Our customers build tanks, pressure vessels and pipe shells on turning rolls, and want a submerged arc head carried over their girth and lengthwise seams.
We need a column and boom welding manipulator to sell to them.

1. Volume is 60 a year. It is a middle-priced machine: cost matters, but not ahead of steadiness.
2. It gives 4 m of lift and 5 m of boom travel. The nozzle must reach from 1.6 to 5.8 m from the machine's turning axis, and from 0.7 to 4.3 m above the floor.
3. The boom's tip carries 200 kg at full reach.
4. It turns half a turn either way. Half a turn takes at most 3 minutes and the full lift at most 6. The boom welds at any speed from 0.15 to 1 m/min.
5. The head has at least 80 mm of powered fine adjustment, both across the seam and in height. It tilts up to 45 degrees for fillet welds.
6. It feeds 4 mm wire from 25 kg coils to ISO 544 (300 bore, 100 wide), at 1,000 A and 60% duty. The welding source stands apart.
7. It stands on a workshop floor without anchors, within 3.2 x 2.5 m, and is under 7 m high and 6 t. It may sweep a radius of 7.6 m. At its worst position, what holds it down must be at least 1.5 times what tips it.
8. If any lifting member between drive and boom breaks, the boom is caught within 100 mm. It stays up when power fails.
9. Supply is 380 V, three phases, 50 Hz, and at most 2.2 kW without the welding source.
10. It works indoors among flux dust, heat and grinding grit.
11. We are a general machine builder. We have plate and sheet cutting, bending, welding, turning, milling, grinding, gear cutting and painting. Foundries, forges, plastics moulders, machining subcontractors and the usual catalogue suppliers are within reach.

The designer's answer:

**What a loaded boom does at full reach**

Everything is sized with the boom fully out and 200 kg on its tip, 6.1 m from the turning axis. I estimate 785 kg for the boom, with its centre 2.06 m out, and 50 kg for head and reel. The moment is (785 x 2.06 + 50 x 6.3 + 200 x 6.1) x 9.81 = 31 kN m. With 370 kg of carriage, the lift carries 1,405 kg, or 13.8 kN.

**A boom that runs through its carriage**

A fixed boom with a trolley for the head would leave nearly 6 m of beam over the rolls while the crane loads a shell. A portal would stand round the rolls for good. I let the whole boom slide through a carriage on a turning column, so the nozzle draws back to 1.4 m from the axis. The price is a tail that sweeps 6.9 m behind the column. The tail can still crush someone: contact edges on its end and sides must stop the drives first. Its end turns at 0.15 m/s, and how far it runs on after a stop has to be measured before the edges' depth and places can be chosen. A telescopic boom would shorten the tail, but adds a second set of guides and their play at the tip.

**Standing without anchors**

The platform is 2.8 x 2.2 m, on four levelling pads. The worst case has the boom across the short side, where the pads are 1.0 m from the axis. The other 4,165 kg of a 5,000 kg machine then hold down about 1.9 times what tips it. A platform 1.6 m wide, with pads at 0.7 m, gives only 1.2.

**A column that hides its weight**

Lifting 13.8 kN on sprockets of 121.5 mm pitch radius takes 1,680 N m. The worm reducer I want gives 1,400. A steel counterweight of 432 x 330 x 760 mm, 850 kg, brings the pull down to 5.4 kN against 11.5 kN available. It runs inside the column, out of reach.

That sets the column's size as much as bending does. In a 300 mm square tube the same weight would be over 2.1 m tall and, with 4 m of travel, would not fit in the 5.35 m tube. I use 508 x 406 x 9.5 mm in S355. With the carriage at the top it leans 31e6 x 4,760 / (210,000 x 6.7e8) = 1.05 mrad, which lowers the tip by 6 mm. The boom, a 356 x 254 x 7.9 mm box, with its rails, bends about 2.5 mm more under the load. The height slide takes this up.

**Two chains and a catch**

Two 16B-1 chains (60 kN each) pull on an equaliser, so they share the load. The equaliser sits on the head of a pawl, and chain tension holds the pawl clear of a ratchet on the column. If either chain breaks, both go slack and a spring throws the pawl in.

The fall is at most one 40 mm tooth and about 8 mm of throw. A rigid catch would shock the whole boom, so the carriage rests on two polyurethane buffers, 4.3 kN/mm together. They stop it in 21 mm: 13.8 x (48 + 21) = 0.95 kJ = 4.3 x 21² / 2. The peak is 90 kN, 6.5 times the load, which could raise the boom's 31 kN m to some 200 kN m for a moment. What boom, rollers, column and pads then bear must be worked out before release.

**Guides for 40 kN a roller**

The boom's main rollers stand 877 mm apart, so the front one carries 31 / 0.877 + 10.2 / 2 = 40 kN. A 110 mm roller on a 37 mm rail then presses with 0.418 x √(40,000 x 210,000 / (37 x 55)) = 850 MPa. S355 starts to yield under a line contact at about 640 MPa, so the rails are 450 HB wear steel. The rollers are C45, which is no stronger than S355 until hardened: their treads must be induction hardened, which the model doesn't call for yet.

Each of the eight rollers turns on two 30208 taper bearings on an eccentric shaft, which sets it to its rail. A flange on the roller runs on the rail's front, and a small cam follower runs behind the rail.

**Turning, and holding still**

A crossed roller ring takes the moment in one bearing. A 17-tooth pinion drives its 94 internal teeth: 600 N m x 94 / 17 = 3.3 kN m. A floor 1% out of level asks 0.31 kN m. Starting in 2 s asks about 0.18 kN m (16,500 kg m² x 0.0108 rad/s²). Ring drag is still to be measured.

Backlash of 0.2 mm at the teeth is 4.5 mm at the nozzle, so two hand screws clamp the column's foot for welding. I estimate that they hold 260 N at the nozzle.

**Boom travel and head**

A helical worm motor turns a 20-tooth, module 3 pinion under a rack: 150 N m / 0.03 m = 5 kN. Rolling drag at 1% of some 70 kN on the rollers is 0.7 kN. The working stroke uses one rack length without a joint. A short second length continues to the boom's rear end, beyond the stroke.

Two like screw slides carry the head. An insulating flange keeps welding current in the feeder's head and contact tube, and four insulators separate the head from the slides a second time.

**Sixty a year**

That is too few for casting patterns. Structures are cut plate and sawn sections, welded. Accuracy comes afterwards: rails and rack seat are ground on the finished column and boom, and the deck's bed and the column's foot are faced after welding. Sheet parts are laser cut and bent. Ring, gear motors, chains, bearings, wire feeder, reel, cable carriers and switchgear are bought.

**Leads that turn, rise and travel**

Site supply and welding leads trail over the deck and plug in on the turning column. With half a turn either way, no slip rings are needed. Only two coiled cords, for the slew motor and its switch, pass through the ring. One cable carrier hangs beside the column and another loops over the boom. The head cable and two 120 mm² welding leads then run inside the boom.

**Building and servicing**

The column, with the ring on its foot, is screwed to the platform. The weight goes in from the top, then the lift drive. The carriage comes to its rails, the chains are pinned, and the back rollers close the guides. The boom follows in the same way, then head, cabinet and cables. A hatch in the deck, with hand holes in the frame behind it, reaches the slew drive; taking the drive out means raising the platform onto four stands, each rated for 5 t, which are supplied with the machine. Turning the column lines up each ring screw with a key hole.

**Check against the brief**

- Volume and price: the methods suit 60 a year; not costed.
- Lift and boom travel: met, 4.06 and 5.03 m between limit switches.
- Nozzle: met, 1.43 to 6.41 m out and 0.63 to 4.80 m high.
- 200 kg at the tip: met for the lift, 5.4 of 11.5 kN. Not shown for the tube walls under the boom's rails: the 40 kN presses about 15 mm off the side wall's middle, so their bending has to be calculated, then tested. Total sag to be tested.
- Turning: met, half a turn either way in 2.4 minutes. A mechanical stop is missed: only cam switches end the turn. A stop that swings along past the half turn must be added, or a failed switch lets the 380 V cord tear; a fixed one would end the travel short of it. Its pivot and abutments have to be worked out for the drive's peak of 5 kN m, or 11 kN at the foot's rim.
- Full lift: met, 4.5 minutes.
- Welding speed: the top is met at 1.2 m/min; steadiness at 0.15 m/min is to be tested, as there is no encoder.
- Fine adjustment: met, 103 mm in all on either slide.
- Tilt: met, 45 degrees each way. A slot of 25 degrees would be enough for butt seams but not for 45 degree fillets. The wire feeder sits 90 mm out from the tilt axis, as at 85 mm its foot would meet the slot's screw at full tilt; flux flow and the hopper's clearance there have to be tested.
- Wire, coil and current: wire and coil met, with a feeder for 3 to 6 mm and a reel 296 mm across its pegs and 103 mm between its spokes; heating of the leads at 1,000 A to be tested.
- Floor space, height and sweep: met, 2.8 x 2.2 m, 6.32 m and 6.9 m.
- Mass: met by estimate, 5 t.
- Stability: met by estimate, about 1.9.
- Broken lifting member: distance met for a chain, by calculation, at 69 mm; strength and footing under the 90 kN not shown; to be tested. Missed for the pawl and its cradle, through which the chains lift the carriage, and for a broken reducer: the catch answers none of these. The carriage plate needs its own overspeed catch on the column, worked out and tested to stop a free fall within 100 mm. The counterweight has no catch of its own; the column's foot must be shown to stop its fall of up to 4.4 m.
- Power failure: the spring brake and worm gears hold the boom; to be tested under load.
- 380 V supply: met. 2.2 kW: met by calculation. The three motors and the 24 V supply are rated 2.03 kW together before losses, or 2.7 kW at 75% efficiency, so the controller runs one motor at a time: (0.75 + 0.48) / 0.75 = 1.6 kW, to be tested.
- Dust and heat: bearings and ring are sealed; life in grit to be tested. Missed for the cabinet, whose fan and open slots let dust onto the switchgear: it needs filters, and its cooling worked out with them. The slides' bare rods and screws need bellows.

Facing the 5.4 m column and the platform after welding needs a floor borer or a large gantry mill, and grinding the 7.5 m boom's rails a slideway grinder of that length. That work must go to a subcontractor and is not costed.

The model still lacks the tail's contact edges, the swinging stop, the carriage's overspeed catch, the filters, the bellows and the hardening of the rollers' treads. The four stands are bought loose and not drawn.

design.py (build123d, millimetres) builds the pieces and their assembly, and ends with product, the parts list, where each made piece names the folder of its shop programs. Its other words: bodies: what moves as one, the first standing still; joins: how the copies of a body hold; joints: a tree, each at 0 in the pose drawn; stops: copies that meet at the end of a range; couples: gears, screws, belts and cables; followers: pushed along until they touch; springs: their two ends; cables: drawn only; order: each copy with the way it comes from, and how far; show: about six seconds of the product at work; carries: the load of its use; yearly: how many are made in a year; spec: the ratings, loads, sizes and flows of such a product; drives: what moves each axis; tools: tool points with their payload; tolerances: datums, sizes and fits that matter, by piece. Part 1 of 5:

FILE: design.py
"""Column and boom welding manipulator, 4 m lift and 5 m boom travel, with a submerged arc head."""

import math

from build123d import *


# ---------------------------------------------------------------- standard threads
PITCH = {4: 0.7, 5: 0.8, 6: 1, 8: 1.25, 10: 1.5, 12: 1.75, 16: 2, 20: 2.5, 24: 3}
CLEAR = {4: 4.5, 5: 5.5, 6: 6.6, 8: 9, 10: 11, 12: 13.5, 16: 17.5, 20: 22}
CAP_HEAD = {4: 7, 5: 8.5, 6: 10, 8: 13, 10: 16, 12: 18, 16: 24, 20: 30}  # ISO 4762
HEX_KEY = {4: 3, 5: 4, 6: 5, 8: 6, 10: 8, 12: 10, 16: 14, 20: 17}
FLATS = {6: 10, 8: 13, 10: 16, 12: 18, 16: 24, 20: 30, 24: 36}  # ISO 4017 and 4032
HEX_HEAD = {6: 4, 8: 5.3, 10: 6.4, 12: 7.5, 16: 10}
SUNK_HEAD = 2.24  # ISO 10642, times the thread's diameter

# ---------------------------------------------------------------- cut plate
# Cut edges that are neither ground nor tumbled (bent sheet, vents, ratchet teeth, hidden plates) are deburred by hand, 0.2 to 0.5, before painting.
EDGE_BREAK = 0.5  # ground off the outline of the large flat plates, where a hand meets it

# ---------------------------------------------------------------- platform
BASE_L, BASE_W, DECK_Z = 2800, 2200, 330
DECK_T = 19.05
DECK_SEAM = 600  # the deck is three plates and each side two, welded and dressed flush
UNDER_DECK = DECK_Z - DECK_T
SKIRT_T, SKIRT_Z, SKIRT_CLIP, END_SKIRT_H = 12.7, 12, (90, 70), 228.6
INSIDE_L, INSIDE_W = BASE_L - 2 * SKIRT_T, BASE_W - 2 * SKIRT_T
BEAM_H, BEAM_W, BEAM_T = 279.4, 88.9, 9.525  # frame channels
CROSS_BEAM_X, LONG_BEAM_Y = 555, 440
BEAM_Z = UNDER_DECK - BEAM_H / 2
PAD_PLATE_L, PAD_PLATE, PAD_PLATE_T, PAD_PLATE_Z = 290, 177.8, 31.75, 100
PAD_X, PAD_Y = (INSIDE_L + PAD_PLATE) / 2 - PAD_PLATE_L, (INSIDE_W - PAD_PLATE) / 2
PAD_D, PAD_H, PAD_STUD = 150, 40, 150
LOOP_ROD, LOOP_R, LOOP_LEG, LOOP_X, LOOP_Y = 19.05, 38, 24, 1180, 1080  # they lift the bare platform
CABLE_HOLE, WELD_LEAD, EARTH_SEAT, EARTH_LUG, EARTH_WASHER = 50, 20, 1, (28, 1, 6), 0.7
DECK_EARTH, SITE_EARTH = (-120, 220), 12  # a stud for the slew cable's earth core, and a thread for the site's earth strap
HATCH, HATCH_Y, HATCH_LAP, HATCH_T, HAND_HOLE = (600, 380), 790, 30, 6.35, 92  # the way to the slew drive and the inner ring's screws
HATCH_SCREWS = (HATCH[0] + HATCH_LAP, HATCH[1] + HATCH_LAP)

# ---------------------------------------------------------------- slew
SEAT_L, SEAT_W, SEAT_T = 1100, 900, 25.4
FACING, PILOT_PLAY, BED_MARGIN, BED_R = 2, 0.2, 15, 35  # deck, seat plate and foot are faced so deep; the rims of the round seats centre the rings
SEAT_BORE = 720
BED_Z = DECK_Z - FACING
SEAT_TOP = BED_Z + SEAT_T
SEAT_Z = SEAT_TOP - FACING
SEAT_SCREWS = [(sx * x, sy * y) for sx in (-1, 1) for sy in (-1, 1) for x, y in ((490, 390), (490, 200), (300, 390))]
SEAT_DOWELS = [(-490, 0), (490, 0)]  # drilled and reamed through seat plate and deck while they are screwed together; the two stay a pair
RING_D, RING_H, RING_STEP = 840, 75, 10
RACE_D, OUTER_PCD, INNER_PCD, RING_SCREWS, RING_SINK, INNER_SINK = 730, 790, 670, 24, 17, 8
SLEW_MODULE, RING_TEETH, SLEW_TEETH, SLEW_FACE, SLEW_SHAFT, SLEW_KEY = 6, 94, 17, 50, 42, (12, 3.3)
SLEW_KEYWAY = (SLEW_KEY[0] + 0.1, SLEW_KEY[1])  # DIN 6885, D10: the pinion slides over the reducer's key without fitting
BACKLASH = 0.05  # of the module, off each wheel's teeth
SLEW_PINION_Y = SLEW_MODULE * (RING_TEETH - SLEW_TEETH) / 2
SLEW_PINION_Z = SEAT_Z + RING_STEP + 3
SLEW_FLANGE, SLEW_FLANGE_T, SLEW_SPIGOT, SLEW_PCD, SLEW_MOTOR_AT = 280, 16, 170, 230, (-185, -190, -185)
CAM_SWITCH, CAM_SWITCH_Z, CAM_STUB = (90, 110, 70), -205, (12, 30)  # geared limit switch on the lower end of the reducer's shaft
KEY_HOLE, KEY_HOLE_R, KEY_HOLE_TURN, FOOT_KEY_HOLE = 120, 305, 45, 30  # each ring screw is slewed to its key hole
COIL_HOLE, COIL_R, COIL_PITCH, COIL_TURNS, FOOT_HOLE = 140, 45, 26, 8.25, 70  # the slew drive's two coiled cords
# Two hand screws lock the column against the teeth's play: 7.5 kN each on the foot's rim hold 1.7 kN m, or 260 N at the nozzle at full reach.
SLEW_CLAMP, SLEW_CLAMP_R, SLEW_CLAMP_TURNS, SLEW_CLAMP_SCREWS = (50.8, 101.6, 127), 475, (12, 40), 62
LOCK_SCREW_L, LOCK_SCREW_BAR, LOCK_SCREW_PAD = 118, 160, (16, 4)

# ---------------------------------------------------------------- column
FOOT_D, FOOT_T = 890, 38.1
FOOT_Z = SEAT_Z + RING_STEP + RING_H - FACING
COLUMN_W, COLUMN_D, COLUMN_R, COLUMN_TOP = 508, 406.4, 25.4, 5820
COLUMN_T = 9.525
COLUMN_Z = FOOT_Z + FOOT_T
COLUMN_L = COLUMN_TOP - COLUMN_Z
LOCK_HOLE_D, LOCK_HOLE_Y, LOCK_HOLE_Z = 70, 65, (990, 5400)  # a bar through the lower pair props the counterweight
COLUMN_EXIT_Y, COLUMN_EXIT_Z = -54, 515  # cable exit
GUSSET_T, GUSSET_H, GUSSET_FOOT, GUSSET_TOP, GUSSET_X, GUSSET_Y = 15.88, 350, 125, 25, 195, 95
GUSSET_HOLE, GUSSET_HOLE_AT = 35, (55, 85)
RAIL_BAR, BOOM_RAIL_BAR, RAIL_STOCK = (82.55, 38.1), 31.75, 0.5  # rails are jigged to gauge, welded, straightened, and then ground on their three running faces in one setting
RAIL_T, COLUMN_RAIL_W, RAIL_X = RAIL_BAR[1] - 2 * RAIL_STOCK, RAIL_BAR[0] - RAIL_STOCK, 293.5
RAIL_TRACK = 30  # a column rail's back is ground only where it overhangs
RAIL_FRONT = COLUMN_D / 2 + RAIL_STOCK + RAIL_T
TOP_W, TOP_BACK, TOP_FRONT, TOP_T = 560, -230, 345, 25.4
DRIVE_PLATE_W, DRIVE_PLATE_BACK, DRIVE_PLATE_FRONT, DRIVE_PLATE_T = 524, -226, 325, 19.05  # it comes off with the drive to let the counterweight out
DRIVE_PLATE_SCREWS = [(s * 235, y) for s in (-1, 1) for y in (-210, 300)]
BUFFER_D, BUFFER_H, BUFFER_X = 50, 45, 200
DOG_L, DOG_W, DOG_H = 85, 25.4, 44.45
RATCHET_T, RATCHET_ROOT, RATCHET_TIP, RATCHET_PITCH, RATCHET_TEETH, RATCHET_Z = 31.75, 13, 27, 40, 54, 604
RATCHET_LAND, RATCHET_RAMP, RATCHET_HOOK = 8, 24, 10  # the ledges are undercut by so many degrees
LANES, LANE_OUT = [-46 - 22 * k for k in range(6)], 17  # six cables side by side on the column's far face
CLEAT_Y, CLEAT_SCREWS, CLEAT_Z, CLEAT_WAYS = (LANES[0] + LANES[-1]) / 2, 142, (930, 2050, 2750, 3450), (8, 12, 16, WELD_LEAD, WELD_LEAD, 12)
CLIP_EYE, CLIP_Z = (16, 8), (4150, 4900, 5650)  # clips of the lift motor's cable
CLIP_Y = LANES[-1] - CLIP_EYE[0]
# The site's supply and welding leads trail over the deck in a slack loop and plug in on the turning column, so none of them passes through the ring.
SHELF_LEG, SHELF_T, SHELF_L, SHELF_Y, SHELF_Z, SOCKETS_OUT, SOCKETS_APART = 76.2, 9.525, 100, -127, 1250, 44, 50

# ---------------------------------------------------------------- lift
CHAIN_PITCH, CHAIN_ROLLER, CHAIN_SIDE, SPROCKET_TEETH, SPROCKET_T = 25.4, 15.88, 16, 30, 16.2  # ISO 606 16B-1
SPROCKET_R = CHAIN_PITCH / 2 / math.sin(math.pi / SPROCKET_TEETH)
SPROCKET_HUB_D, SPROCKET_L, LIFT_SHAFT, LIFT_KEY = 110, 48, 55, (16, 4.3)
CHAIN_X, CHAIN_Y, CHAIN_WINDOW = 160, 260, (64, 44)
SPROCKET_Y, SPROCKET_RISE = CHAIN_Y - SPROCKET_R, 255
SPROCKET_Z = COLUMN_TOP + TOP_T + DRIVE_PLATE_T + SPROCKET_RISE
WEIGHT_CHAIN_Y = SPROCKET_Y - SPROCKET_R
LIFT_SHAFT_END = CHAIN_X + SPROCKET_T / 2
LIFT_FEET, LIFT_FOOT_T, LIFT_WORM, LIFT_STAGE_Y, LIFT_MOTOR_X = (204, 240), 22, (135, 80), -290, 108
END_WASHER_T = 4.76
WEIGHT_W, WEIGHT_D, WEIGHT_H, WEIGHT_LOWEST = 431.8, 330.2, 760, 760
WEIGHT_BUFFER, WEIGHT_BUFFERS = 100, (300, 240)  # on the foot, 3% of the chain's length under the weight's lowest place
SHOE_W, SHOE_H, SHOE_T, SHOE_SCREWS, SHOE_INSET, SHOE_GRIP, SHOE_SINK, SHOE_HOLE, SHOE_COLLAR = 101.6, 76.2, 27, 56, 60, 14.5, 15, 11, 1.5  # shimmed or planed to the column's bore
ANCHOR_HEAD, ANCHOR_OUT, ANCHOR_W, ANCHOR_TOP = 50, 35, 25, 13
CHAIN_PIN, CHAIN_PLATE, CHAIN_INSIDE, CHAIN_END_LINKS = 8.28, 21, 17, 7  # the links that never reach a sprocket
MOTOR_BODIES = {"Slew motor": 138, "Lift motor": 156, "Boom motor": 156}  # IEC frames 71, 80 and 80

# ---------------------------------------------------------------- carriage: u runs along x, v up from its middle
CARRIAGE_Z, CARRIAGE_W, CARRIAGE_H, CARRIAGE_T, CARRIAGE_CLIP = 2425, 1040, 1080, 31.75, 130
WINDOW_W, WINDOW_H, WINDOW_R = 420, 380, 30
GUIDE_GAP = 50  # from either face of the plate to its rails
CARRIAGE_BACK = RAIL_FRONT + GUIDE_GAP
CARRIAGE_FRONT = CARRIAGE_BACK + CARRIAGE_T
CARRIAGE_MID = CARRIAGE_BACK + CARRIAGE_T / 2
LIFT_RANGE = (COLUMN_Z + BUFFER_H - CARRIAGE_Z + CARRIAGE_H / 2, COLUMN_TOP - BUFFER_H - CARRIAGE_Z - CARRIAGE_H / 2)
WEIGHT_Z = WEIGHT_LOWEST + LIFT_RANGE[1]
ROLLER_D, ROLLER_L, ROLLER_FLANGE_D, ROLLER_FLANGE_T = 110, 60, 140, 12
ROLLER_SEAT, ROLLER_SHOULDER = 27, 70
ROLLER_PLAY = 0.05
ROLLER_Z = GUIDE_GAP - ROLLER_FLANGE_T - ROLLER_PLAY
TAPER_BORE, TAPER_OD, TAPER_T, TAPER_B, TAPER_C = 40, 80, 19.75, 18, 16  # ISO 355 30208
TAPER_COUNT, TAPER_ANGLE, TAPER_LEAN, TAPER_APEX, TAPER_SLANT = 17, 13.856, 11.992, -131.026, 144.387
JOURNAL_FROM = ROLLER_Z + ROLLER_SEAT - TAPER_T
CAP_Z = ROLLER_Z + ROLLER_L - ROLLER_SEAT + TAPER_T
SHIM_T, TOMMY_D, TOMMY_DEPTH, TOMMY_Z = 1, 10, 15, 18  # the shim sets the bearings' preload and a tommy bar the eccentric
JOURNAL_TO = CAP_Z - SHIM_T
COLLAR_D, ABUTMENT_D, ABUTMENT_L, CAP_T, SEAL_T = 79, 50, 8, 13, 7  # a lip seal runs on each abutment and keeps the grease in for life
ECCENTRIC, SHAFT_SEAT_D, SHAFT_SEAT_L, SHAFT_TAIL, SHAFT_RELIEF = 1.5, 45, 30, 85, (27, 4.15)
SHAFT_THREAD, SHAFT_WASHER, SHAFT_NUTS = 30, (31, 68, 10), (25.6, 15, 46)
SLIP_FIT, SEAT_PLAY, PRESS_FIT, SHAFT_TAP = 0.03, 0.06, 0.05, 26
JOURNAL_D, CUP_SEAT_D = TAPER_BORE + 0.02, TAPER_OD - 0.03  # m5 and N7
COLUMN_ROLLER_V, BOOM_ROLLER_U = 462, 440
POST_T, POST_W, POST_L, POST_GAP, POST_SCREWS, COLUMN_POST_V, BOOM_POST_U = 25.4, 57.15, 180, 2.5, 30, 325, 320
FOLLOWER_D, FOLLOWER_W, FOLLOWER_COLLAR, FOLLOWER_STUD = 52, 24, 24, 41  # cam follower KRE 52
FOLLOWER_REACH = GUIDE_GAP + RAIL_T + ROLLER_PLAY + FOLLOWER_D / 2
LIMIT_ARM_U, LIMIT_ARM_V, LIMIT_ARM_W, LIMIT_ARM_T, LIMIT_ARM_L, LIMIT_ARM_SCREWS = -320, -15, 38.1, 19.05, 310, 20
SWITCH_L, SWITCH_W, SWITCH_T, SWITCH_NOSE, SWITCH_SCREWS = 60, 40, 26, 17.5, 40
LIFT_SWITCH_Y = (15, 85)
LIFT_SWITCH_Z = CARRIAGE_Z + LIMIT_ARM_V + LIMIT_ARM_T / 2

# ---------------------------------------------------------------- suspension and fall arrester
# The chains pull on a yoke that swings on the pawl's head, so they share the load, and either one that breaks slackens both and lets the pawl in.
# The tooth bears 158 kN, the pawl's throat 200 kN and the abutments' screws 450 kN.
PAWL_Y, PAWL_V, PAWL_T, PAWL_HALF, PAWL_ARM, PAWL_HEAD = 255, -250, 38.1, 21, 130, 100
PAWL_THROAT, PAWL_WAIST, PAWL_NECK, PAWL_CROWN, PAWL_R = (-9, -97), 25, 38, 22, 10
PAWL_PIN, PAWL_PIN_L, PAWL_BUSH = 25, 102, (25.05, 28, 30)
PAWL_Z = CARRIAGE_Z + PAWL_V
PAWL_REACH = math.hypot(PAWL_HALF, PAWL_ARM)
PAWL_SWING = math.degrees(math.asin((PAWL_Y - COLUMN_D / 2 - RATCHET_ROOT) / PAWL_REACH) - math.asin(PAWL_HALF / PAWL_REACH))
YOKE_T, YOKE_GAP, YOKE_PLAY, YOKE_H, YOKE_EYE, YOKE_PIN, LINK_L = 9.53, 22, 0.75, 76, 44, 20, 60
YOKE_Z = PAWL_Z + PAWL_HEAD
YOKE_GRIP = YOKE_GAP + 2 * (YOKE_T + YOKE_PLAY)
CLIP_GROOVE, CLIP_T, CLIP_BAND, CLIP_LUG, CLIP_GAP = 19, 1.2, 2.6, 4, 3.6  # DIN 471 20 x 1.2
YOKE_SWING = 5  # half a chain pitch at either anchor
SUPPORT_T, SUPPORT_D, SUPPORT_TOP, SUPPORT_DROP, SUPPORT_SCREWS = 31.75, 57.15, 35, 146, (35, 125)
SUPPORT_X = (PAWL_T + SUPPORT_T) / 2 + 0.5
CRADLE_L, CRADLE_H, CRADLE_STROKE, CRADLE_SLOT, CRADLE_SHOULDER = 390, 63.5, 28, 16.5, (16, 35)
SUPPORT_WASHER = (17, 28, 2.5)  # under each shoulder screw's head; its thickness is picked to suit the plate and leave 0.5 to 1 of play
CRADLE_D = 50.8  # narrower than the supports, so that they alone slide on the carriage plate
CUSHION, CUSHION_X, CUSHION_DOWELS, CUSHION_DOWEL = (130, 50, 90), 127, 70, (12, 40)
ABUTMENT_BAR, ABUTMENT_SCREWS = (136, 57.15, 50.8), (-44, 0, 44)
ABUTMENT_V = PAWL_V - SUPPORT_DROP + CUSHION[2] + ABUTMENT_BAR[2] / 2
SLEEVE_DROP, SLEEVE_D, SLEEVE_FLANGE_D, SLEEVE_L, SLEEVE_BORE, SLEEVE_DEPTH = 60, 32, 37, 82, 25, 76
SLEEVE_FLANGE_T = CARRIAGE_BACK - PAWL_Y - PAWL_HALF
PLUNGER_D, PLUNGER_L, PLUNGER_NOSE = 24.8, 32, 8
SPRING_D, SPRING_WIRE, SPRING_COILS, SPRING_FREE = 23, 3, 9, 70
SPRING_L = SLEEVE_DEPTH - PLUNGER_L
PAWL_SWITCH, PAWL_SWITCH_L, PAWL_SWITCH_DROP, PAWL_SWITCH_GAP = 18, 60, 100, 3

# ---------------------------------------------------------------- boom
BOOM_FRONT, BOOM_REAR, BOOM_H, BOOM_W, BOOM_R = -3550, 3930, 355.6, 254, 19.05
BOOM_T, BOOM_END_T = 7.938, 15.88
BOOM_FACE = CARRIAGE_FRONT + GUIDE_GAP
BOOM_Y = BOOM_FACE + BOOM_W / 2
BOOM_START = BOOM_FRONT + BOOM_END_T
BOOM_LONG = 5900  # tube and rails are each two lengths, butt welded with the joints staggered
BOOM_SHORT = BOOM_REAR - BOOM_END_T - BOOM_START - BOOM_LONG
BOOM_RAIL_H = BOOM_RAIL_BAR - RAIL_STOCK
BOOM_RAIL_V = BOOM_H / 2 + BOOM_RAIL_H
BOOM_WINDOW, BOOM_WINDOW_V, BOOM_END_LIP, WINDOW_WAYS = (130, 64), 105, 5, 30
HEAD_CABLE = 16
BOOM_MODULE, BOOM_TEETH, BOOM_PINION_FACE, BOOM_SHAFT, BOOM_KEY = 3, 20, 32, 25, (8, 3.3)
RACK_PITCH = math.pi * BOOM_MODULE
RACK_BAR, RACK_TOP = 31.75, 40
LONG_RACK, SHORT_RACK, TEETH_A_SCREW = 602, 86, 21.5  # teeth; the pinion crosses no joint within its stroke
RACK_V = RACK_TOP - RACK_BAR + BOOM_MODULE  # pitch line
RACK_SCREW_V = 28
STRIP_H, STRIP_T, STRIP_V = 50.8, 9.525, 30
RACK_SEAT_T = STRIP_T - RAIL_STOCK  # ground with the rails, and tapped from their edge
PINION_U, PINION_V, PINION_GAP = 420, RACK_V - BOOM_MODULE * BOOM_TEETH / 2, 6
RACK_X = PINION_U - 319 * RACK_PITCH
BOOM_DRIVE_SCREWS, BOOM_DRIVE_SPIGOT, BOOM_MOTOR_AT = 106, 45, (155, -63, -95)
BOOM_RANGE = (-2250, 2900)
LUG_U, LUG_L, LUG_H, LUG_T, LUG_SCREWS = 470, 60, 31.75, 25.4, (28, 50)
BUMPER_D, BUMPER_H, PEG_D, DOG_V, PEG_V = 25, 20, 38.1, -32, -80

# ---------------------------------------------------------------- cable carriers
CARRIER_W, CARRIER_H, CARRIER_SIDE, CARRIER_LINK, CARRIER_FLOOR, CARRIER_SCREWS, CARRIER_END = 100, 44, 8, 70, 5, 50, 25
STRAIGHT_LINKS = 6  # beside the end link: these never reach the bend
BRACKET_T, BRACKET_BEND, BRACKET_X, BRACKET_TAB_X, BRACKET_TAB, BRACKET_SCREW_U = 9.53, 19, (308, 390), 760, 180, (325, 373)
BRACKET_Z = CARRIAGE_Z + CARRIAGE_H / 2
LIFT_CARRIER_Y, LIFT_CARRIER_FIXED, LIFT_CARRIER_LOOP = 30, 3650, 1690
LIFT_CARRIER_TOP = BRACKET_Z - 100
BOOM_CARRIER_Y, BOOM_CARRIER_FIXED, BOOM_CARRIER_SAG, BOOM_CARRIER_LOOP, BOOM_CARRIER_R = 564, 900, 1100, 2430, 135
BOOM_CARRIER_START = 330
TROUGH_W, TROUGH_H, TROUGH_T, TROUGH_X, TROUGH_L = 114.3, 50.8, 3, 1000, 2750  # guides the lower run, and the upper one where it sags onto it
BOOM_ENTRY_X, BOOM_ENTRY_Y, BOOM_ENTRY_APART = BOOM_CARRIER_FIXED - 230, 548, 60  # cable holes
JUNCTION, JUNCTION_Y, JUNCTION_SCREWS = (76, 110, 55), 175, 126

# ---------------------------------------------------------------- head
ARM_TUBE, ARM_T, ARM_R, ARM_Z, ARM_END, ARM_PLATE, ARM_PLATE_T = 88.9, 6.35, 9.525, 2362, -3845, 101.6, 12.7
MOUNT_SCREWS = 60  # the head's mount: four M12, 60 apart
SLIDE_L, SLIDE_W, SLIDE_H, SLIDE_T = 241.3, 88.9, 50.8, 12.7
SADDLE_L, SADDLE_H, SADDLE_Z = 88.9, 50.8, 15
SLIDE_STACK = SADDLE_Z + SADDLE_H
SLIDE_STROKE = SLIDE_L - 2 * SLIDE_T - SADDLE_L
ROD_D, ROD_Y, ROD_Z, BUSH_D, BUSH_L = 16, 30, 31, 18, 20
LEAD_D, LEAD_PITCH, LEAD_L, LEAD_HOLE, NUT_D, NUT_L = 12, 2, 225, 14, 22, 30  # Tr 12 x 2
SLIDE_MOTOR_D, SLIDE_MOTOR_L, SLIDE_MOTOR_FLANGE, SLIDE_MOTOR_SCREWS = 37, 70, 6, (40, 24)
SLIDE_SWITCH_X, SLIDE_SWITCH_GAP = 96, 1.2  # 103 of travel between the switches
ROD_SCREW_X, NUT_SCREW_X = (SLIDE_T - SLIDE_L) / 2, (NUT_L - SADDLE_L) / 2  # set screws
HEAD_DROP = 42  # of the height slide from its middle
INSULATOR_D, INSULATOR_L, INSULATOR_THREAD = 50, 40, 14
DISC_D, DISC_T, TILT_T, TILT_RANGE, TILT_SLOT_R = 125, 12.7, 9.53, 45, 48
HEAD_X = ARM_END - 2 * SLIDE_STACK - INSULATOR_L - DISC_T
HEAD_Z = ARM_Z - HEAD_DROP
FEEDER_X, FEEDER_SCREWS, FEEDER_FOOT, FEED_ROLL_D, WIRE_D, WIRE_Z, SOCKET_Y = 90, 70, 10, 40, 4, 166, -70  # the foot clears the tilt slot's screw at full tilt
WIRE_X = -(FEED_ROLL_D + WIRE_D) / 2
TORCH_D, TORCH_L, TIP_L = 35, 255, 40
FEEDER_BARRIER, FEEDER_INLET, LINER_D, LINER_R = 14, 105, 10, 290
FEEDER_HEAD_SCREWS, FEEDER_INSERT = [(x, s * y) for x, y in ((18, 21), (WIRE_X, 23)) for s in (-1, 1)], 11
PIPE_D, PIPE_T, PIPE_X, PIPE_TOP, PIPE_RUN, PIPE_BEND, PIPE_R, PIPE_END = 19.05, 1.2, 48, 155, 65, 25, 60, 42
PIPE_TURN, HOSE_D = -40, 25  # the pipe stands on the hopper's side of the torch
CLAMP_L, CLAMP_W, CLAMP_T, CLAMP_DROP, CLAMP_BORES = 104, 50.8, 19.05, 190, (35.5, 19.5)
SHEET_T = 1.52
SIEVE_T = 1.9  # stiff enough for the tumbler
HOPPER_L, HOPPER_W, HOPPER_H, FUNNEL_H, FUNNEL_END, HOPPER_X, HOPPER_Z, HOPPER_GAP = 200, 150, 205, 115, 38, -4090, 2450, 0.2
OUTLET_W, OUTLET_H, VALVE_L = 44.45, 19.05, 55
STAY_LEG, STAY_T, STAY_L, STAY_Y, STAY_SCREWS, STAY_HOLE = 38.1, 4.762, 60, 170, 32, 24
STAY_X = -HOPPER_W / 2 - SHEET_T
MAST_D, MAST_X, MAST_TOP, MAST_TAP = 38.1, -3705, 3118, 14.5
MAST_Z = ARM_Z + ARM_TUBE / 2
REEL_Z, REEL_D, REEL_ROD, REEL_GAP, SPINDLE_D = 2875, 396, 12, 28, 50
REEL_INSIDE, REEL_PEGS, REEL_PEG, REEL_HUB, REEL_SPOKE = 105, 280, 16, 72, (14, 8)  # for a 25 kg coil to ISO 544, 300 bore x 100
REEL_W = REEL_INSIDE + 2 * REEL_ROD
HEAD_BOX, HEAD_BOX_X, HEAD_BOX_Z, HEAD_BOX_SCREWS = (80, 230, 60), -26, 2885, 256
GUIDE_W, GUIDE_T, GUIDE_TILT, EYELET_D = 31.75, 12.7, 45, 16  # the eyelet lies on the tangent of a half-used coil
GUIDE_L = (MAST_D + REEL_W) / 2 + REEL_GAP

# ---------------------------------------------------------------- cabinet
CABINET_W, CABINET_H, CABINET_D, CABINET_Z, DOOR_D, CABINET_LIP = 500, 750, 232, 1810, 18, 24
BAR, BAR_L, CABINET_SCREWS = 41.275, 396, (360, 600)
CABINET_Y = -COLUMN_D / 2 - BAR
FAN, FAN_T, FAN_SCREWS, FAN_AT, FAN_RING, FAN_SLOT = 120, 38, 105, (250, 125), (26, 56), (6, 8)  # side places: up from the middle, forward from the back
BUTTONS = [(-190, 55), (-190, 105), (-250, 55), (-250, 105), (-218, 175)]
STOP_AT, ISOLATOR_AT, PENDANT_AT, VENTS_AT = (120, 150), (240, 150), (-60, 150), (-280, 116)
LINK_SOCKET, INLET_AT, *GLANDS = [(x, 95) for x in (-51, 16, 83, 150)]
INLET_SCREWS = 60  # IEC 60309 32 A inlet
SIDE_GLANDS, MAGNETS, MAGNET_T = [(-180, 60), (-110, 60), (-40, 60)], 140, 6
FLOOR_EARTH, DOOR_EARTH = (215, 70), (180, -280)
BUTTON_D, CONTROL_D, GLAND_D, LOCK_D, PANEL_NUT_T, PANEL_PLAY = 16, 22, 32, 22, 5, 0.3
CHASSIS_W, CHASSIS_H, CHASSIS_T, SPACER_L = 420, 660, 4.76, 12
DIN_RAIL_L, DIN_SCREWS, DIN_ROWS = 370, 350, (220, 60, -100, -250)  # EN 60715 35 x 7.5
WIRE_LANES, WIRE_SIDE = (305, 133, -10, -198, -310), 198  # between the rows and beside them
HINGE_D, HINGE_L, HINGE_Z, LOCK_X, LOCK_L = 10, 50, 260, -205, DOOR_D + SHEET_T + 0.4
HINGE_X = CABINET_W / 2 + HINGE_D / 2 + 1
HINGE_PIN_L, HINGE_WASHER = HINGE_L / 2 + 0.2, (4.3, 9, 0.8)  # a screw in the upper pin keeps the door from being lifted off
PENDANT_L, PENDANT_COIL, HANK_ASIDE = 260, (30, 9, 52.75), 58  # its coiled lead stretches to the nozzle at full reach
SWITCHGEAR = {  # row, places along it, width, height, depth, grams
    "Main breaker": (0, (-148,), 54, 85, 70, 350, "circuit breaker, 3 poles, C 20 A, 400 V"),
    "Motor breaker": (0, (-98, -52.5, -7), 45, 90, 78, 280, "motor breaker with overload relay, 3 poles, 1 to 4 A"),
    "Transformer": (0, (55,), 78, 95, 92, 1900, "control transformer 380 V to 230 V, 100 VA, fused"),
    "Power supply": (0, (126,), 63, 125, 113, 1000, "power supply 380 V to 24 V DC, 20 A"),
    "Contactor": (1, (-140, -92, -44), 45, 77, 86, 330, "contactor, 3 poles, 25 A, 32 A at 24 V DC, 24 V coil, with mirror contact"),
    "Controller": (1, (40,), 110, 90, 75, 420, "programmable controller 24 V, 24 inputs, 16 outputs, 4 analogue channels, RS-485"),
    "Safety relay": (1, (110,), 22.5, 99, 114, 180, "emergency stop relay, 2 channels, 24 V"),
    "Brake rectifier": (1, (135,), 22.5, 75, 60, 90, "brake rectifier 380 V to 170 V DC, 1 A"),
    "Fuse block": (1, (158,), 18, 90, 70, 110, "electronic fuse block 24 V DC, 4 ways: 20 A, 4 A, 2 A, 2 A"),
    "Inverter": (2, (-130, -54, 22), 72, 142, 150, 1200, "vector frequency inverter 380 V, 0.75 kW, 2.5 A, with torque limit"),
    "Motor driver": (2, (78, 115, 152), 35, 100, 100, 220, "brush motor driver 24 V, 10 A, with current limit"),
    "Terminal strip": (3, (0,), 300, 50, 48, 700, "terminal strip, 48 ways, 6 mm2, with earth terminals"),
}

# ================================================================ features
X, Y, Z = Vector(1, 0, 0), Vector(0, 1, 0), Vector(0, 0, 1)
UP, DOWN = (Align.CENTER, Align.CENTER, Align.MIN), (Align.CENTER, Align.CENTER, Align.MAX)
SIDES = (-1, 1)


def on(point, normal=Z, across=None):
    """A place at point whose z is normal and whose x is across."""
    return Location(Plane(origin=point, z_dir=normal, x_dir=across or (Y if abs(Vector(normal).X) > 0.9 else X)))


def grid(width, height):
    return [(sx * width / 2, sy * height / 2) for sx in SIDES for sy in SIDES]


def circle(diameter, count, start=0):
    return [polar(diameter / 2, start + 360 * k / count) for k in range(count)]


def polar(radius, degrees):
    return radius * math.cos(math.radians(degrees)), radius * math.sin(math.radians(degrees))


def level(points, z):
    return [(x, y, z) for x, y in points]


def block(xs, ys, zs, mode=Mode.ADD):
    with Locations((sum(xs) / 2, sum(ys) / 2, sum(zs) / 2)):
        Box(abs(xs[1] - xs[0]), abs(ys[1] - ys[0]), abs(zs[1] - zs[0]), mode=mode)


def boss(places, diameter, height):
    with Locations(*places):
        Cylinder(diameter / 2, height, align=UP)


def holes(places, diameter, depth):
    with Locations(*places):
        Cylinder(diameter / 2, depth, align=DOWN, mode=Mode.SUBTRACT)


def tapped(places, size, depth):
    """Blind threads, drilled two pitches deeper than they are tapped."""
    holes(places, size, depth)
    holes(places, tap_drill(size), depth + 2 * PITCH[size])


def tap_drill(size, pitch=None):
    return round(size - (pitch or PITCH[size]) + 0.01, 1)


def countersunk(places, size, depth):
    holes(places, CLEAR[size], depth)
    with Locations(*places):
        Cone(CLEAR[size] / 2, SUNK_HEAD * size / 2, (SUNK_HEAD * size - CLEAR[size]) / 2, align=DOWN, mode=Mode.SUBTRACT)


def rim(plate, *heights):
    """The outline of a plate's faces at these heights."""
    return ShapeList(edge for z in heights for edge in plate.faces().filter_by_position(Axis.Z, z - 0.01, z + 0.01)[0].outer_wire().edges())


def tube_section(width, height, wall, radius):
    with BuildSketch() as section:
        RectangleRounded(width, height, radius)
        RectangleRounded(width - 2 * wall, height - 2 * wall, radius - wall, mode=Mode.SUBTRACT)
    return section.sketch


def angle_section(leg, wall):
    with BuildSketch() as section:
        Polygon((0, 0), (leg, 0), (leg, wall), (wall, wall), (wall, leg), (0, leg), align=None)
    return section.sketch


def channel_section(width, height, wall):
    """Its back lies at y = 0."""
    with BuildSketch() as section:
        Rectangle(width, height, align=(Align.CENTER, Align.MIN))
        with Locations((0, wall)):
            Rectangle(width - 2 * wall, height, align=(Align.CENTER, Align.MIN), mode=Mode.SUBTRACT)
    return section.sketch


def half_section(points):
    """An outline of (radius, z) points, to be revolved about z."""
    with BuildSketch(Plane.XZ) as section:
        Polygon(*points, align=None)
    return section.sketch


def involute_teeth(module, teeth, root, tip, thickness):
    """An outline of 20 degree involute teeth between two radii, with a tooth on +x."""
    base = module * teeth / 2 * math.cos(math.radians(20))
    roll = lambda r: math.tan(math.acos(min(base / r, 1))) - math.acos(min(base / r, 1))
    half = lambda r: math.degrees(thickness / (module * teeth) + roll(module * teeth / 2) - roll(r))
    start = max(base, root)
    radii = [start + (tip - start) * step for step in (0, 0.1, 0.3, 0.6, 1)]
    edges = []
    for k in range(teeth):
        middle, after = 360 * k / teeth, 360 * (k + 1) / teeth
        rising, falling = [polar(r, middle - half(r)) for r in radii], [polar(r, middle + half(r)) for r in reversed(radii)]
        feet = polar(root, middle - half(root)), polar(root, middle + half(root))
        flanks = [Edge.make_spline(rising), Edge.make_three_point_arc(rising[-1], polar(tip, middle), falling[0]), Edge.make_spline(falling)]
        if start > root:
            flanks = [Edge.make_line(feet[0], rising[0]), *flanks, Edge.make_line(falling[-1], feet[1])]
        edges += [*flanks, Edge.make_three_point_arc(feet[1], polar(root, (middle + after) / 2), polar(root, after - half(root)))]
    return Face(Wire(edges))


def bend_section(angle, radius, thickness):
    """The section, in the y-z plane, of a bend that leaves the origin toward +y and turns up."""
    with BuildSketch(Plane.YZ) as section:
        with Locations((0, radius + thickness)):
            Circle(radius + thickness)
            Circle(radius, mode=Mode.SUBTRACT)
        reach = 3 * (radius + thickness)
        fan = [polar(reach, angle * k / 2 - 90) for k in range(3)]
        Polygon((0, radius + thickness), *[(y, z + radius + thickness) for y, z in fan], align=None, mode=Mode.INTERSECT)
    return section.sketch


def after_bend(angle, radius, thickness):
    """The plane of the flange that follows such a bend: underside at z = 0, running on along +y."""
    return Pos(0, 0, radius + thickness) * Rot(angle, 0, 0) * Pos(0, 0, -radius - thickness)


# ================================================================ standard parts
def make_cap_screw(size, length):
    with BuildPart() as screw:
        Cylinder(size / 2, length, align=DOWN)
        chamfer(screw.edges().sort_by(Axis.Z)[0], min(0.12 * size, 0.6))
        Cylinder(CAP_HEAD[size] / 2, size, align=UP)
        chamfer(screw.edges().sort_by(Axis.Z)[-1], size / 10)
        with BuildSketch(Plane.XY.offset(size)):
            RegularPolygon(HEX_KEY[size] / 2, 6, major_radius=False)
        extrude(amount=-0.55 * size, mode=Mode.SUBTRACT)
    return screw.part


def make_hex_screw(size, length):
    with BuildPart() as screw:
        Cylinder(size / 2, length, align=DOWN)
        chamfer(screw.edges().sort_by(Axis.Z)[0], 0.6)
        with BuildSketch():
            RegularPolygon(FLATS[size] / 2, 6, major_radius=False)
        extrude(amount=HEX_HEAD[size])
    return screw.part


def make_sunk_screw(size, length):
    head = SUNK_HEAD * size / 2
    with BuildPart() as screw:
        revolve(half_section([(0, -length), (0.4 * size, -length), (size / 2, size / 10 - length), (size / 2, size / 2 - head), (head, 0), (0, 0)]), Axis.Z)
        with BuildSketch():
            RegularPolygon(size / 3, 6, major_radius=False)
        extrude(amount=-0.4 * size, mode=Mode.SUBTRACT)
    return screw.part


def make_set_screw(size, length):
    with BuildPart() as screw:
        Cylinder(size / 2, length, align=DOWN)
        chamfer(screw.edges().sort_by(Axis.Z)[0], 0.6)
        with BuildSketch():
            RegularPolygon(size / 4, 6, major_radius=False)
        extrude(amount=-size / 2, mode=Mode.SUBTRACT)
    return screw.part


def make_nut(size, height, flats=None):
    with BuildPart() as nut:
        with BuildSketch():
            RegularPolygon((flats or FLATS[size]) / 2, 6, major_radius=False)
            Circle(size / 2, mode=Mode.SUBTRACT)
        extrude(amount=height)
    return nut.part


def make_ring(bore, outside, height):
    """Washers, spacers and bushes."""
    with BuildPart() as ring:
        Cylinder(outside / 2, height, align=UP)
        Cylinder(bore / 2, height, align=UP, mode=Mode.SUBTRACT)
    return ring.part


def make_pin(diameter, length, align=UP):
    """Dowels, studs and ground rods."""
    with BuildPart() as pin:
        Cylinder(diameter / 2, length, align=align)
        chamfer(pin.edges().filter_by(GeomType.CIRCLE), diameter / 16)
    return pin.part


def make_buffer(diameter, height, size):
    with BuildPart() as buffer:
        Cylinder(diameter / 2, height, align=UP)
        fillet(buffer.edges().sort_by(Axis.Z)[-1], diameter / 8)
        Cylinder(size / 2, 1.5 * size, align=DOWN)
    return buffer.part


def make_grommet(wall, hole=CABLE_HOLE):
    """For a cable hole in a wall that lies below z = 0."""
    bore, neck, lip = hole / 2 - 4, hole / 2, hole / 2 + 3
    with BuildPart() as grommet:
        revolve(half_section([(bore, 3), (lip, 3), (lip, 0), (neck, 0), (neck, -wall), (lip - 1.5, -wall), (neck - 1, -wall - 3), (bore, -wall - 3)]), Axis.Z)
    return grommet.part


def make_window_grommet(window, radius, wall, ways=()):
    """Lines a window in a wall that lies below z = 0; with ways, (x, diameter), it is closed and grips each cable."""
    width, height = window
    with BuildPart() as grommet:
        for top, depth, lip in ((3, 3, 3), (0, wall, 0), (-wall, 2, 1.5)):
            with BuildSketch(Plane.XY.offset(top)):
                RectangleRounded(width + 2 * lip, height + 2 * lip, radius + lip)
                if not ways:
                    RectangleRounded(width - 6, height - 6, radius - 3, mode=Mode.SUBTRACT)
            extrude(amount=-depth)
        for x, diameter in ways:
            holes([(x, 0, 3)], diameter, wall + 5)
    return grommet.part


def make_shoulder_screw(size, shoulder):
    diameter, length = shoulder
    with BuildPart() as screw:
        Cylinder(size / 2, length + 1.5 * size, align=DOWN)
        Cylinder(diameter / 2, length, align=DOWN)
        Cylinder(0.75 * diameter, 11, align=UP)
        with BuildSketch(Plane.XY.offset(11)):
            RegularPolygon(diameter / 4, 6, major_radius=False)
        extrude(amount=-6, mode=Mode.SUBTRACT)
    return screw.part


def make_hole_plug():
    """Keeps hands from the counterweight's way"""
    with BuildPart() as plug:
        Cylinder(LOCK_HOLE_D / 2 + 3, 2, align=UP)
        Cylinder(LOCK_HOLE_D / 2 + 0.5, 9, align=DOWN)
        holes([(0, 0)], LOCK_HOLE_D - 10, 9)
    return plug.part


def make_earth_stud():
    with BuildPart() as stud:
        Cylinder(5.5, EARTH_SEAT, align=UP)
        Cylinder(3, 10, align=UP)
    return stud.part


def make_earth_lug():
    """A ring terminal with its barrel toward +x."""
    length, thickness, barrel = EARTH_LUG
    with BuildPart() as lug:
        Cylinder(6, thickness, align=UP)
        block((0, length / 2), (-barrel / 2, barrel / 2), (0, thickness))
        boss([on((length / 2 - 2, 0, barrel / 2), X)], barrel + 0.5, length / 2 + 2)
        holes([(0, 0, thickness)], 6.4, thickness)
    return lug.part


def make_barrel_switch(size, length):
    """An inductive limit switch; its sensing face is at z = 0."""
    with BuildPart() as switch:
        Cylinder(size / 2, length, align=DOWN)
        chamfer(switch.edges().filter_by(GeomType.CIRCLE), 0.5)
    return switch.part


def make_limit_switch():
    """An inductive block switch that senses toward +y."""
    with BuildPart() as switch:
        block((-SWITCH_L / 2, SWITCH_L / 2), (SWITCH_NOSE - SWITCH_W, SWITCH_NOSE), (0, SWITCH_T))
        fillet(switch.edges().filter_by(Axis.Z), 4)
        holes([(s * SWITCH_SCREWS / 2, 0, SWITCH_T) for s in SIDES], CLEAR[5], SWITCH_T)
        boss([on((0, SWITCH_NOSE - SWITCH_W, SWITCH_T / 2), -Y)], 14, 10)
    return switch.part


def make_motor(body, length, flange):
    """An IEC induction motor behind its flange at z = 0, with fins, fan cowl and a terminal box toward +y."""
    fins, cowl = -0.2 * body, 0.45 * body - length
    with BuildPart() as motor:
        Cylinder(flange / 2, 12, align=DOWN)
        Cylinder(0.42 * body, length - 1, align=DOWN)
        with BuildSketch(Plane.XY.offset(fins)):
            with PolarLocations(0.45 * body, 24):
                Rectangle(0.1 * body, 4)
        extrude(amount=cowl - fins)
        boss([(0, 0, -length)], body + 2, cowl + length)
        fillet(motor.edges().group_by(Axis.Z)[0], body / 12)
        with BuildSketch(Plane.XY.offset(-length)):
            for radius in (0.34 * body, 0.24 * body, 0.14 * body):
                Circle(radius)
                Circle(radius - 0.05 * body, mode=Mode.SUBTRACT)
        extrude(amount=4, mode=Mode.SUBTRACT)
        block((-45, 45), (0.3 * body, body / 2 + 42), (fins - 95, fins - 5))
        with BuildSketch(Plane.XY.offset(-12)):
            with PolarLocations(flange / 2 - 14, 4, 45):
                RegularPolygon(8, 6)
        extrude(amount=-6)
    return motor.part


def keyed_end(place, diameter, length, key, size):
    """A shaft's end from its shoulder at place, with a fitted parallel key on +x and a centre thread."""
    with Locations(place):
        Cylinder(diameter / 2 - 0.01, length, align=UP)
        block((diameter / 2 - 4, diameter / 2 + key[1] - 0.3), (0.02 - key[0] / 2, key[0] / 2 - 0.02), (2, length - 2))
        holes([(0, 0, length)], size, 2.2 * size)


def make_pinion(module, teeth, face, bore, key):
    pitch = module * teeth / 2
    root = pitch - 1.25 * module
    with BuildPart() as pinion:
        with BuildSketch() as outline:
            add(involute_teeth(module, teeth, root, pitch + module, (math.pi / 2 - BACKLASH) * module))
            fillet(outline.vertices().filter_by(lambda v: math.hypot(v.X, v.Y) < root + 0.01), 0.5 * module)
        extrude(amount=face)
        holes([(0, 0, face)], bore, face)
        Cone(bore / 2 + 0.5, bore / 2, 0.5, align=UP, mode=Mode.SUBTRACT)
        block((0, bore / 2 + key[1]), (-key[0] / 2, key[0] / 2), (0, face), Mode.SUBTRACT)  # DIN 6885 keyway
    return pinion.part


def make_end_washer(shaft, size):
    return make_ring(CLEAR[size], round(1.36 * shaft), END_WASHER_T)


# ================================================================ platform
def make_deck_centre():
    with BuildPart() as deck:
        with BuildSketch():
            Rectangle(2 * DECK_SEAM, BASE_W)
            with Locations((0, HATCH_Y)):
                RectangleRounded(*HATCH, 40, mode=Mode.SUBTRACT)
        extrude(amount=DECK_T)
        chamfer(rim(deck, DECK_T).filter_by(Axis.X), EDGE_BREAK)
        with BuildSketch(Plane.XY.offset(DECK_T)):
            RectangleRounded(SEAT_L + 2 * BED_MARGIN, SEAT_W + 2 * BED_MARGIN, BED_R)
        extrude(amount=-FACING, mode=Mode.SUBTRACT)
        holes(level(SEAT_SCREWS + SEAT_DOWELS, DECK_T), 16, DECK_T)
        holes([(x, HATCH_Y + y, DECK_T) for x, y in grid(*HATCH_SCREWS)], 6, DECK_T)
        holes([(0, 0, DECK_T)], COIL_HOLE, DECK_T)
        holes([(*polar(KEY_HOLE_R, KEY_HOLE_TURN), DECK_T)], KEY_HOLE, DECK_T)  # the ring's teeth are greased through here too
        with Locations((0, SLEW_PINION_Y, DECK_T)):
            holes([(0, 0)], SLEW_SPIGOT + 2, DECK_T)  # the pinion passes through, and the play lets its backlash be set to 0.2
            holes(circle(SLEW_PCD, 4, 45), 12, DECK_T)
    return deck.part


def make_hatch_cover():
    with BuildPart() as cover:
        with BuildSketch():
            RectangleRounded(HATCH[0] + 2 * HATCH_LAP, HATCH[1] + 2 * HATCH_LAP, 10)
        extrude(amount=HATCH_T)
        chamfer(rim(cover, 0, HATCH_T), EDGE_BREAK)
        countersunk(level(grid(*HATCH_SCREWS), HATCH_T), 6, HATCH_T)
    return cover.part


def make_deck_end():
    """Its seam lies toward -x."""
    with BuildPart() as deck:
        Box(BASE_L / 2 - DECK_SEAM, BASE_W, DECK_T, align=UP)
        chamfer(rim(deck, DECK_T).sort_by(Axis.X)[1:], EDGE_BREAK)
    return deck.part


def make_side_skirt():
    length, height = BASE_L / 2, UNDER_DECK - SKIRT_Z
    with BuildPart() as skirt:
        with BuildSketch():
            Polygon((0, 0), (length - SKIRT_CLIP[0], 0), (length, SKIRT_CLIP[1]), (length, height), (0, height), align=None)
        extrude(amount=SKIRT_T)
        chamfer(rim(skirt, 0, SKIRT_T).filter_by(lambda edge: edge.center().X > 1 and edge.center().Y < height - 1), EDGE_BREAK)  # all but the two seams
    return skirt.part


def make_front_skirt():
    with BuildPart() as skirt:
        Box(INSIDE_W, END_SKIRT_H, SKIRT_T, align=UP)
        chamfer(rim(skirt, 0, SKIRT_T), EDGE_BREAK)
    return skirt.part


def make_rear_skirt():
    with BuildPart() as skirt:
        Box(INSIDE_W, END_SKIRT_H, SKIRT_T, align=UP)
        chamfer(rim(skirt, 0, SKIRT_T), EDGE_BREAK)
        holes([(0, 0, SKIRT_T)], SITE_EARTH, SKIRT_T)
    return skirt.part


def make_beam(length, ways=()):
    """A frame channel along z, its back at y = 0."""
    with BuildPart() as beam:
        extrude(channel_section(BEAM_H, BEAM_W, BEAM_T), length / 2, both=True)
        for z in ways:
            holes([on((0, 0, z), -Y)], HAND_HOLE, BEAM_T)
    return beam.part


def make_cross_beam():
    return make_beam(INSIDE_W)


def make_long_beam():
    beside = polar(INNER_PCD / 2, KEY_HOLE_TURN)[0]
    return make_beam(2 * CROSS_BEAM_X, (-beside, 0, beside))


def make_pad_plate():
    with BuildPart() as plate:
        block((-PAD_PLATE / 2, PAD_PLATE_L - PAD_PLATE / 2), (-PAD_PLATE / 2, PAD_PLATE / 2), (0, PAD_PLATE_T))
        holes([(0, 0, PAD_PLATE_T)], 24, PAD_PLATE_T)
    return plate.part


def make_levelling_pad():
    with BuildPart() as pad:
        revolve(half_section([(0, 0), (PAD_D / 2, 0), (PAD_D / 2, PAD_H / 2), (PAD_D / 5, PAD_H), (12, PAD_H), (12, PAD_STUD), (0, PAD_STUD)]), Axis.Z)
        with BuildSketch(Plane.XY.offset(PAD_H)):
            RegularPolygon(FLATS[24] / 2, 6, major_radius=False)
        extrude(amount=14)
    return pad.part


def make_lifting_loop():
    with BuildPart() as loop:
        with BuildLine(Plane.XZ):
            Line((-LOOP_R, 0), (-LOOP_R, LOOP_LEG))
            ThreePointArc((-LOOP_R, LOOP_LEG), (0, LOOP_LEG + LOOP_R), (LOOP_R, LOOP_LEG))
            Line((LOOP_R, LOOP_LEG), (LOOP_R, 0))
        with BuildSketch():
            with Locations((-LOOP_R, 0)):
                Circle(LOOP_ROD / 2)
        sweep()
    return loop.part


def make_supply_inlet():
    with BuildPart() as inlet:
        with BuildSketch():
            RectangleRounded(75, 75, 7)
        extrude(amount=6)
        Cylinder(CABLE_HOLE / 2 - 2, 30, align=DOWN)
        Cylinder(32, 50, align=UP)
        holes([(0, 0, 50)], 57, 40)
        boss(level(circle(30, 5), 10), 6, 32)
        holes(level(grid(INLET_SCREWS, INLET_SCREWS), 6), CLEAR[5], 6)
    return inlet.part


def make_welding_socket():
    with BuildPart() as socket:
        Cylinder(15, 30, align=DOWN)
        with BuildSketch():
            RegularPolygon(23, 6)
        extrude(amount=18)
        holes([(0, 0, 18)], 13, 30)
    return socket.part


# ================================================================ slew
def make_seat_plate():
    with BuildPart() as plate:
        Box(SEAT_L, SEAT_W, SEAT_T, align=UP)
        chamfer(rim(plate, 0, SEAT_T), EDGE_BREAK)
        holes([(0, 0, SEAT_T)], SEAT_BORE, SEAT_T)
        holes(level(SEAT_SCREWS, SEAT_T), CLEAR[16], SEAT_T)
        holes(level(SEAT_DOWELS, SEAT_T), 16, SEAT_T)
        holes([(0, 0, SEAT_T)], RING_D + PILOT_PLAY, FACING)
        holes(level(circle(OUTER_PCD, RING_SCREWS), SEAT_T), 16, SEAT_T)
        holes([Rot(0, 0, turn) * Pos(SLEW_CLAMP_R, s * SLEW_CLAMP_SCREWS / 2, SEAT_T) for turn in SLEW_CLAMP_TURNS for s in SIDES], 16, SEAT_T)
    return plate.part


LOCK_SCREW_AT = on((SLEW_CLAMP[0] / 2, 0, FOOT_Z + FOOT_T / 2 - SEAT_TOP), X)

def make_slew_clamp():
    with BuildPart() as clamp:
        Box(*SLEW_CLAMP, align=UP)
        holes([(0, s * SLEW_CLAMP_SCREWS / 2, SLEW_CLAMP[2]) for s in SIDES], CLEAR[16], SLEW_CLAMP[2])
        holes([LOCK_SCREW_AT], 20, SLEW_CLAMP[0])
    return clamp.part


def make_tommy_screw():
    """Its bronze pad bears at z = 0."""
    with BuildPart() as screw:
        Cylinder(LOCK_SCREW_PAD[0] / 2, LOCK_SCREW_PAD[1], align=UP)
        boss([(0, 0, LOCK_SCREW_PAD[1])], 20, LOCK_SCREW_L - LOCK_SCREW_PAD[1])
        boss([(0, 0, LOCK_SCREW_L)], 30, 32)
        boss([on((-LOCK_SCREW_BAR / 2, 0, LOCK_SCREW_L + 16), X)], 14, LOCK_SCREW_BAR)
    return screw.part


def race_section(edge, bottom, side):
    """A ring from its far edge to the vee of its raceway."""
    race, middle = RACE_D / 2 + side * 0.05, (RING_H + RING_STEP) / 2
    return half_section([(edge, bottom), (race, bottom), (race, middle - 16), (race + 16, middle), (race, middle + 16), (race, bottom + RING_H), (edge, bottom + RING_H)])


def make_outer_ring():
    with BuildPart() as ring:
        revolve(race_section(RING_D / 2, 0, 1), Axis.Z)
        holes(level(circle(OUTER_PCD, RING_SCREWS), RING_H), CLEAR[16], RING_H)
        holes(level(circle(OUTER_PCD, RING_SCREWS), RING_H), 26, RING_SINK)
        boss([on((RING_D / 2 - 1, 0, RING_H / 2), X)], 9, 15)  # grease nipple
    return ring.part


def make_inner_ring():
    """The turning ring with its internal teeth; its crossed rollers are drawn as one band"""
    pitch = SLEW_MODULE * RING_TEETH / 2
    tips = pitch - 0.75 * SLEW_MODULE
    with BuildPart() as ring:
        revolve(race_section(tips - 5, RING_STEP, -1), Axis.Z)
        gaps = involute_teeth(SLEW_MODULE, RING_TEETH, tips, pitch + 1.25 * SLEW_MODULE, (math.pi / 2 + BACKLASH) * SLEW_MODULE)
        extrude(Rot(0, 0, 90) * gaps, RING_STEP + RING_H, mode=Mode.SUBTRACT)
        holes(level(circle(INNER_PCD, RING_SCREWS), RING_STEP + RING_H), CLEAR[16], RING_H)
        holes([on((x, y, RING_STEP), -Z) for x, y in circle(INNER_PCD, RING_SCREWS)], 26, INNER_SINK)
    return ring.part


def make_slew_reducer():
    """A two-stage worm reducer that hangs by its output flange at z = 0."""
    with BuildPart() as case:
        Cylinder(SLEW_FLANGE / 2, SLEW_FLANGE_T, align=DOWN)
        Cylinder(SLEW_SPIGOT / 2, 6, align=UP)
        Cylinder(40, DECK_T + 20, align=UP)
        Cylinder(75, 70, align=DOWN)
        boss([(0, 0, CAM_SWITCH_Z)], 240, 140)
        boss([on((-130, -110, -135), X)], 116, 260)
        block((-240, -130), (-165, -55), (-225, -75))
        boss([Pos(SLEW_MOTOR_AT) * on((0, 0, 0), Y)], 70, 25)
        boss([Pos(SLEW_MOTOR_AT) * on((0, 0, 0), Y)], 160, 10)  # IEC 71 B5 flange
        holes([(0, 0, DECK_T + 20)], SLEW_SHAFT + 10.1, DECK_T + 210)
        holes([(0, 0)], CAM_STUB[0] + 0.1, -CAM_SWITCH_Z)
        holes(circle(SLEW_PCD, 4, 45), CLEAR[12], SLEW_FLANGE_T)
    return case.part


def make_slew_switch():
    """Its cams turn once in eight turns of the pinion, so they tell either end of the slew from every other angle, with or without power."""
    with BuildPart() as switch:
        Box(*CAM_SWITCH, align=DOWN)
        fillet(switch.edges().filter_by(Axis.Z), 8)
        boss([on((0, -CAM_SWITCH[1] / 2, -CAM_SWITCH[2] / 2), -Y)], 18, 10)
        holes([(0, 0)], CAM_STUB[0] + 0.1, CAM_STUB[1] + 1)
    return switch.part


def make_slew_shaft():
    shoulder = SLEW_PINION_Z - UNDER_DECK
    with BuildPart() as shaft:
        boss([(0, 0, -189.9)], SLEW_SHAFT + 10, shoulder + 189.9)
        Cylinder(CAM_STUB[0] / 2, CAM_STUB[1] - CAM_SWITCH_Z, align=DOWN)
        keyed_end(Pos(0, 0, shoulder), SLEW_SHAFT, SLEW_FACE - 0.5, SLEW_KEY, 12)
    return shaft.part


def make_slew_pinion():
    return make_pinion(SLEW_MODULE, SLEW_TEETH, SLEW_FACE, SLEW_SHAFT, SLEW_KEYWAY)


# ================================================================ column
def make_foot_flange():
    """It is also the floor of the counterweight's shaft."""
    with BuildPart() as flange:
        Cylinder(FOOT_D / 2, FOOT_T, align=UP)
        chamfer(flange.edges().filter_by(GeomType.CIRCLE), EDGE_BREAK)
        holes([on((0, 0, 0), -Z)], RACE_D + PILOT_PLAY, FACING)
        holes([(0, 0, FOOT_T)], FOOT_HOLE, FOOT_T)
        holes([(OUTER_PCD / 2, 0, FOOT_T)], FOOT_KEY_HOLE, FOOT_T)
        tapped([on((x, y, FACING), -Z) for x, y in circle(INNER_PCD, RING_SCREWS)], 16, 26.5)
        tapped([(s * BUFFER_X, CARRIAGE_MID, FOOT_T) for s in SIDES], 10, 18)
        holes(level(grid(*WEIGHT_BUFFERS), FOOT_T), 16, FOOT_T)
    return flange.part


def make_column_tube():
    side = COLUMN_W / 2
    with BuildPart() as tube:
        extrude(tube_section(COLUMN_W, COLUMN_D, COLUMN_T, COLUMN_R), COLUMN_L)
        with Locations((0, 0, -COLUMN_Z)):
            holes([on((s * side, LOCK_HOLE_Y, z), s * X) for s in SIDES for z in LOCK_HOLE_Z], LOCK_HOLE_D, COLUMN_T)
            holes([on((side, COLUMN_EXIT_Y, COLUMN_EXIT_Z), X)], CABLE_HOLE, COLUMN_T)
            holes([on((side, LIFT_CARRIER_Y + s * CARRIER_SCREWS / 2, LIFT_CARRIER_FIXED - CARRIER_END), X) for s in SIDES], 6, COLUMN_T)
            holes([on((side, CLIP_Y, z), X) for z in CLIP_Z], 6, COLUMN_T)
            holes([on((side, CLEAT_Y + s * CLEAT_SCREWS / 2, z), X) for s in SIDES for z in CLEAT_Z], 6, COLUMN_T)
    return tube.part


def make_column_rail():
    """Its running edge lies at x = 0 and its front at y = 0."""
    with BuildPart() as rail:
        with BuildSketch():
            Rectangle(COLUMN_RAIL_W, RAIL_T + RAIL_STOCK, align=Align.MAX)
            with Locations((0, -RAIL_T)):
                Rectangle(RAIL_TRACK, RAIL_STOCK, align=Align.MAX, mode=Mode.SUBTRACT)
        extrude(amount=COLUMN_L)
    return rail.part


def make_socket_shelf():
    """An angle along z: one leg stands out along x, the other hangs down the column along y."""
    with BuildPart() as shelf:
        extrude(angle_section(SHELF_LEG, SHELF_T), SHELF_L / 2, both=True)
        holes([on((SOCKETS_OUT, 0, s * SOCKETS_APART / 2), -Y) for s in SIDES], 30, SHELF_T)
    return shelf.part


def make_gusset():
    with BuildPart() as gusset:
        with BuildSketch():
            Polygon((12, 0), (GUSSET_FOOT, 0), (GUSSET_FOOT, GUSSET_TOP), (GUSSET_TOP, GUSSET_H), (0, GUSSET_H), (0, 12), align=None)  # the root is clipped for the column's bead
        extrude(amount=GUSSET_T)
        chamfer(rim(gusset, 0, GUSSET_T).filter_by(lambda edge: min(edge.center().X, edge.center().Y) >= GUSSET_TOP / 3), EDGE_BREAK)  # toe, slope and tip
        holes([(*GUSSET_HOLE_AT, GUSSET_T)], GUSSET_HOLE, GUSSET_T)
    return gusset.part


def make_top_plate():
    with BuildPart() as plate:
        with BuildSketch():
            with Locations((0, TOP_BACK)):
                Rectangle(TOP_W, TOP_FRONT - TOP_BACK, align=(Align.CENTER, Align.MIN))
            RectangleRounded(COLUMN_W - 2 * COLUMN_T, COLUMN_D - 2 * COLUMN_T, COLUMN_R - COLUMN_T, mode=Mode.SUBTRACT)  # the counterweight goes in here on its chains
            with Locations(*[(s * CHAIN_X, CHAIN_Y) for s in SIDES]):
                RectangleRounded(*CHAIN_WINDOW, 10, mode=Mode.SUBTRACT)
        extrude(amount=TOP_T)
        chamfer(rim(plate, 0, TOP_T), EDGE_BREAK)
        tapped(level(DRIVE_PLATE_SCREWS, TOP_T), 10, 17)
        holes([(s * BUFFER_X, CARRIAGE_MID, TOP_T) for s in SIDES], 10, TOP_T)
    return plate.part
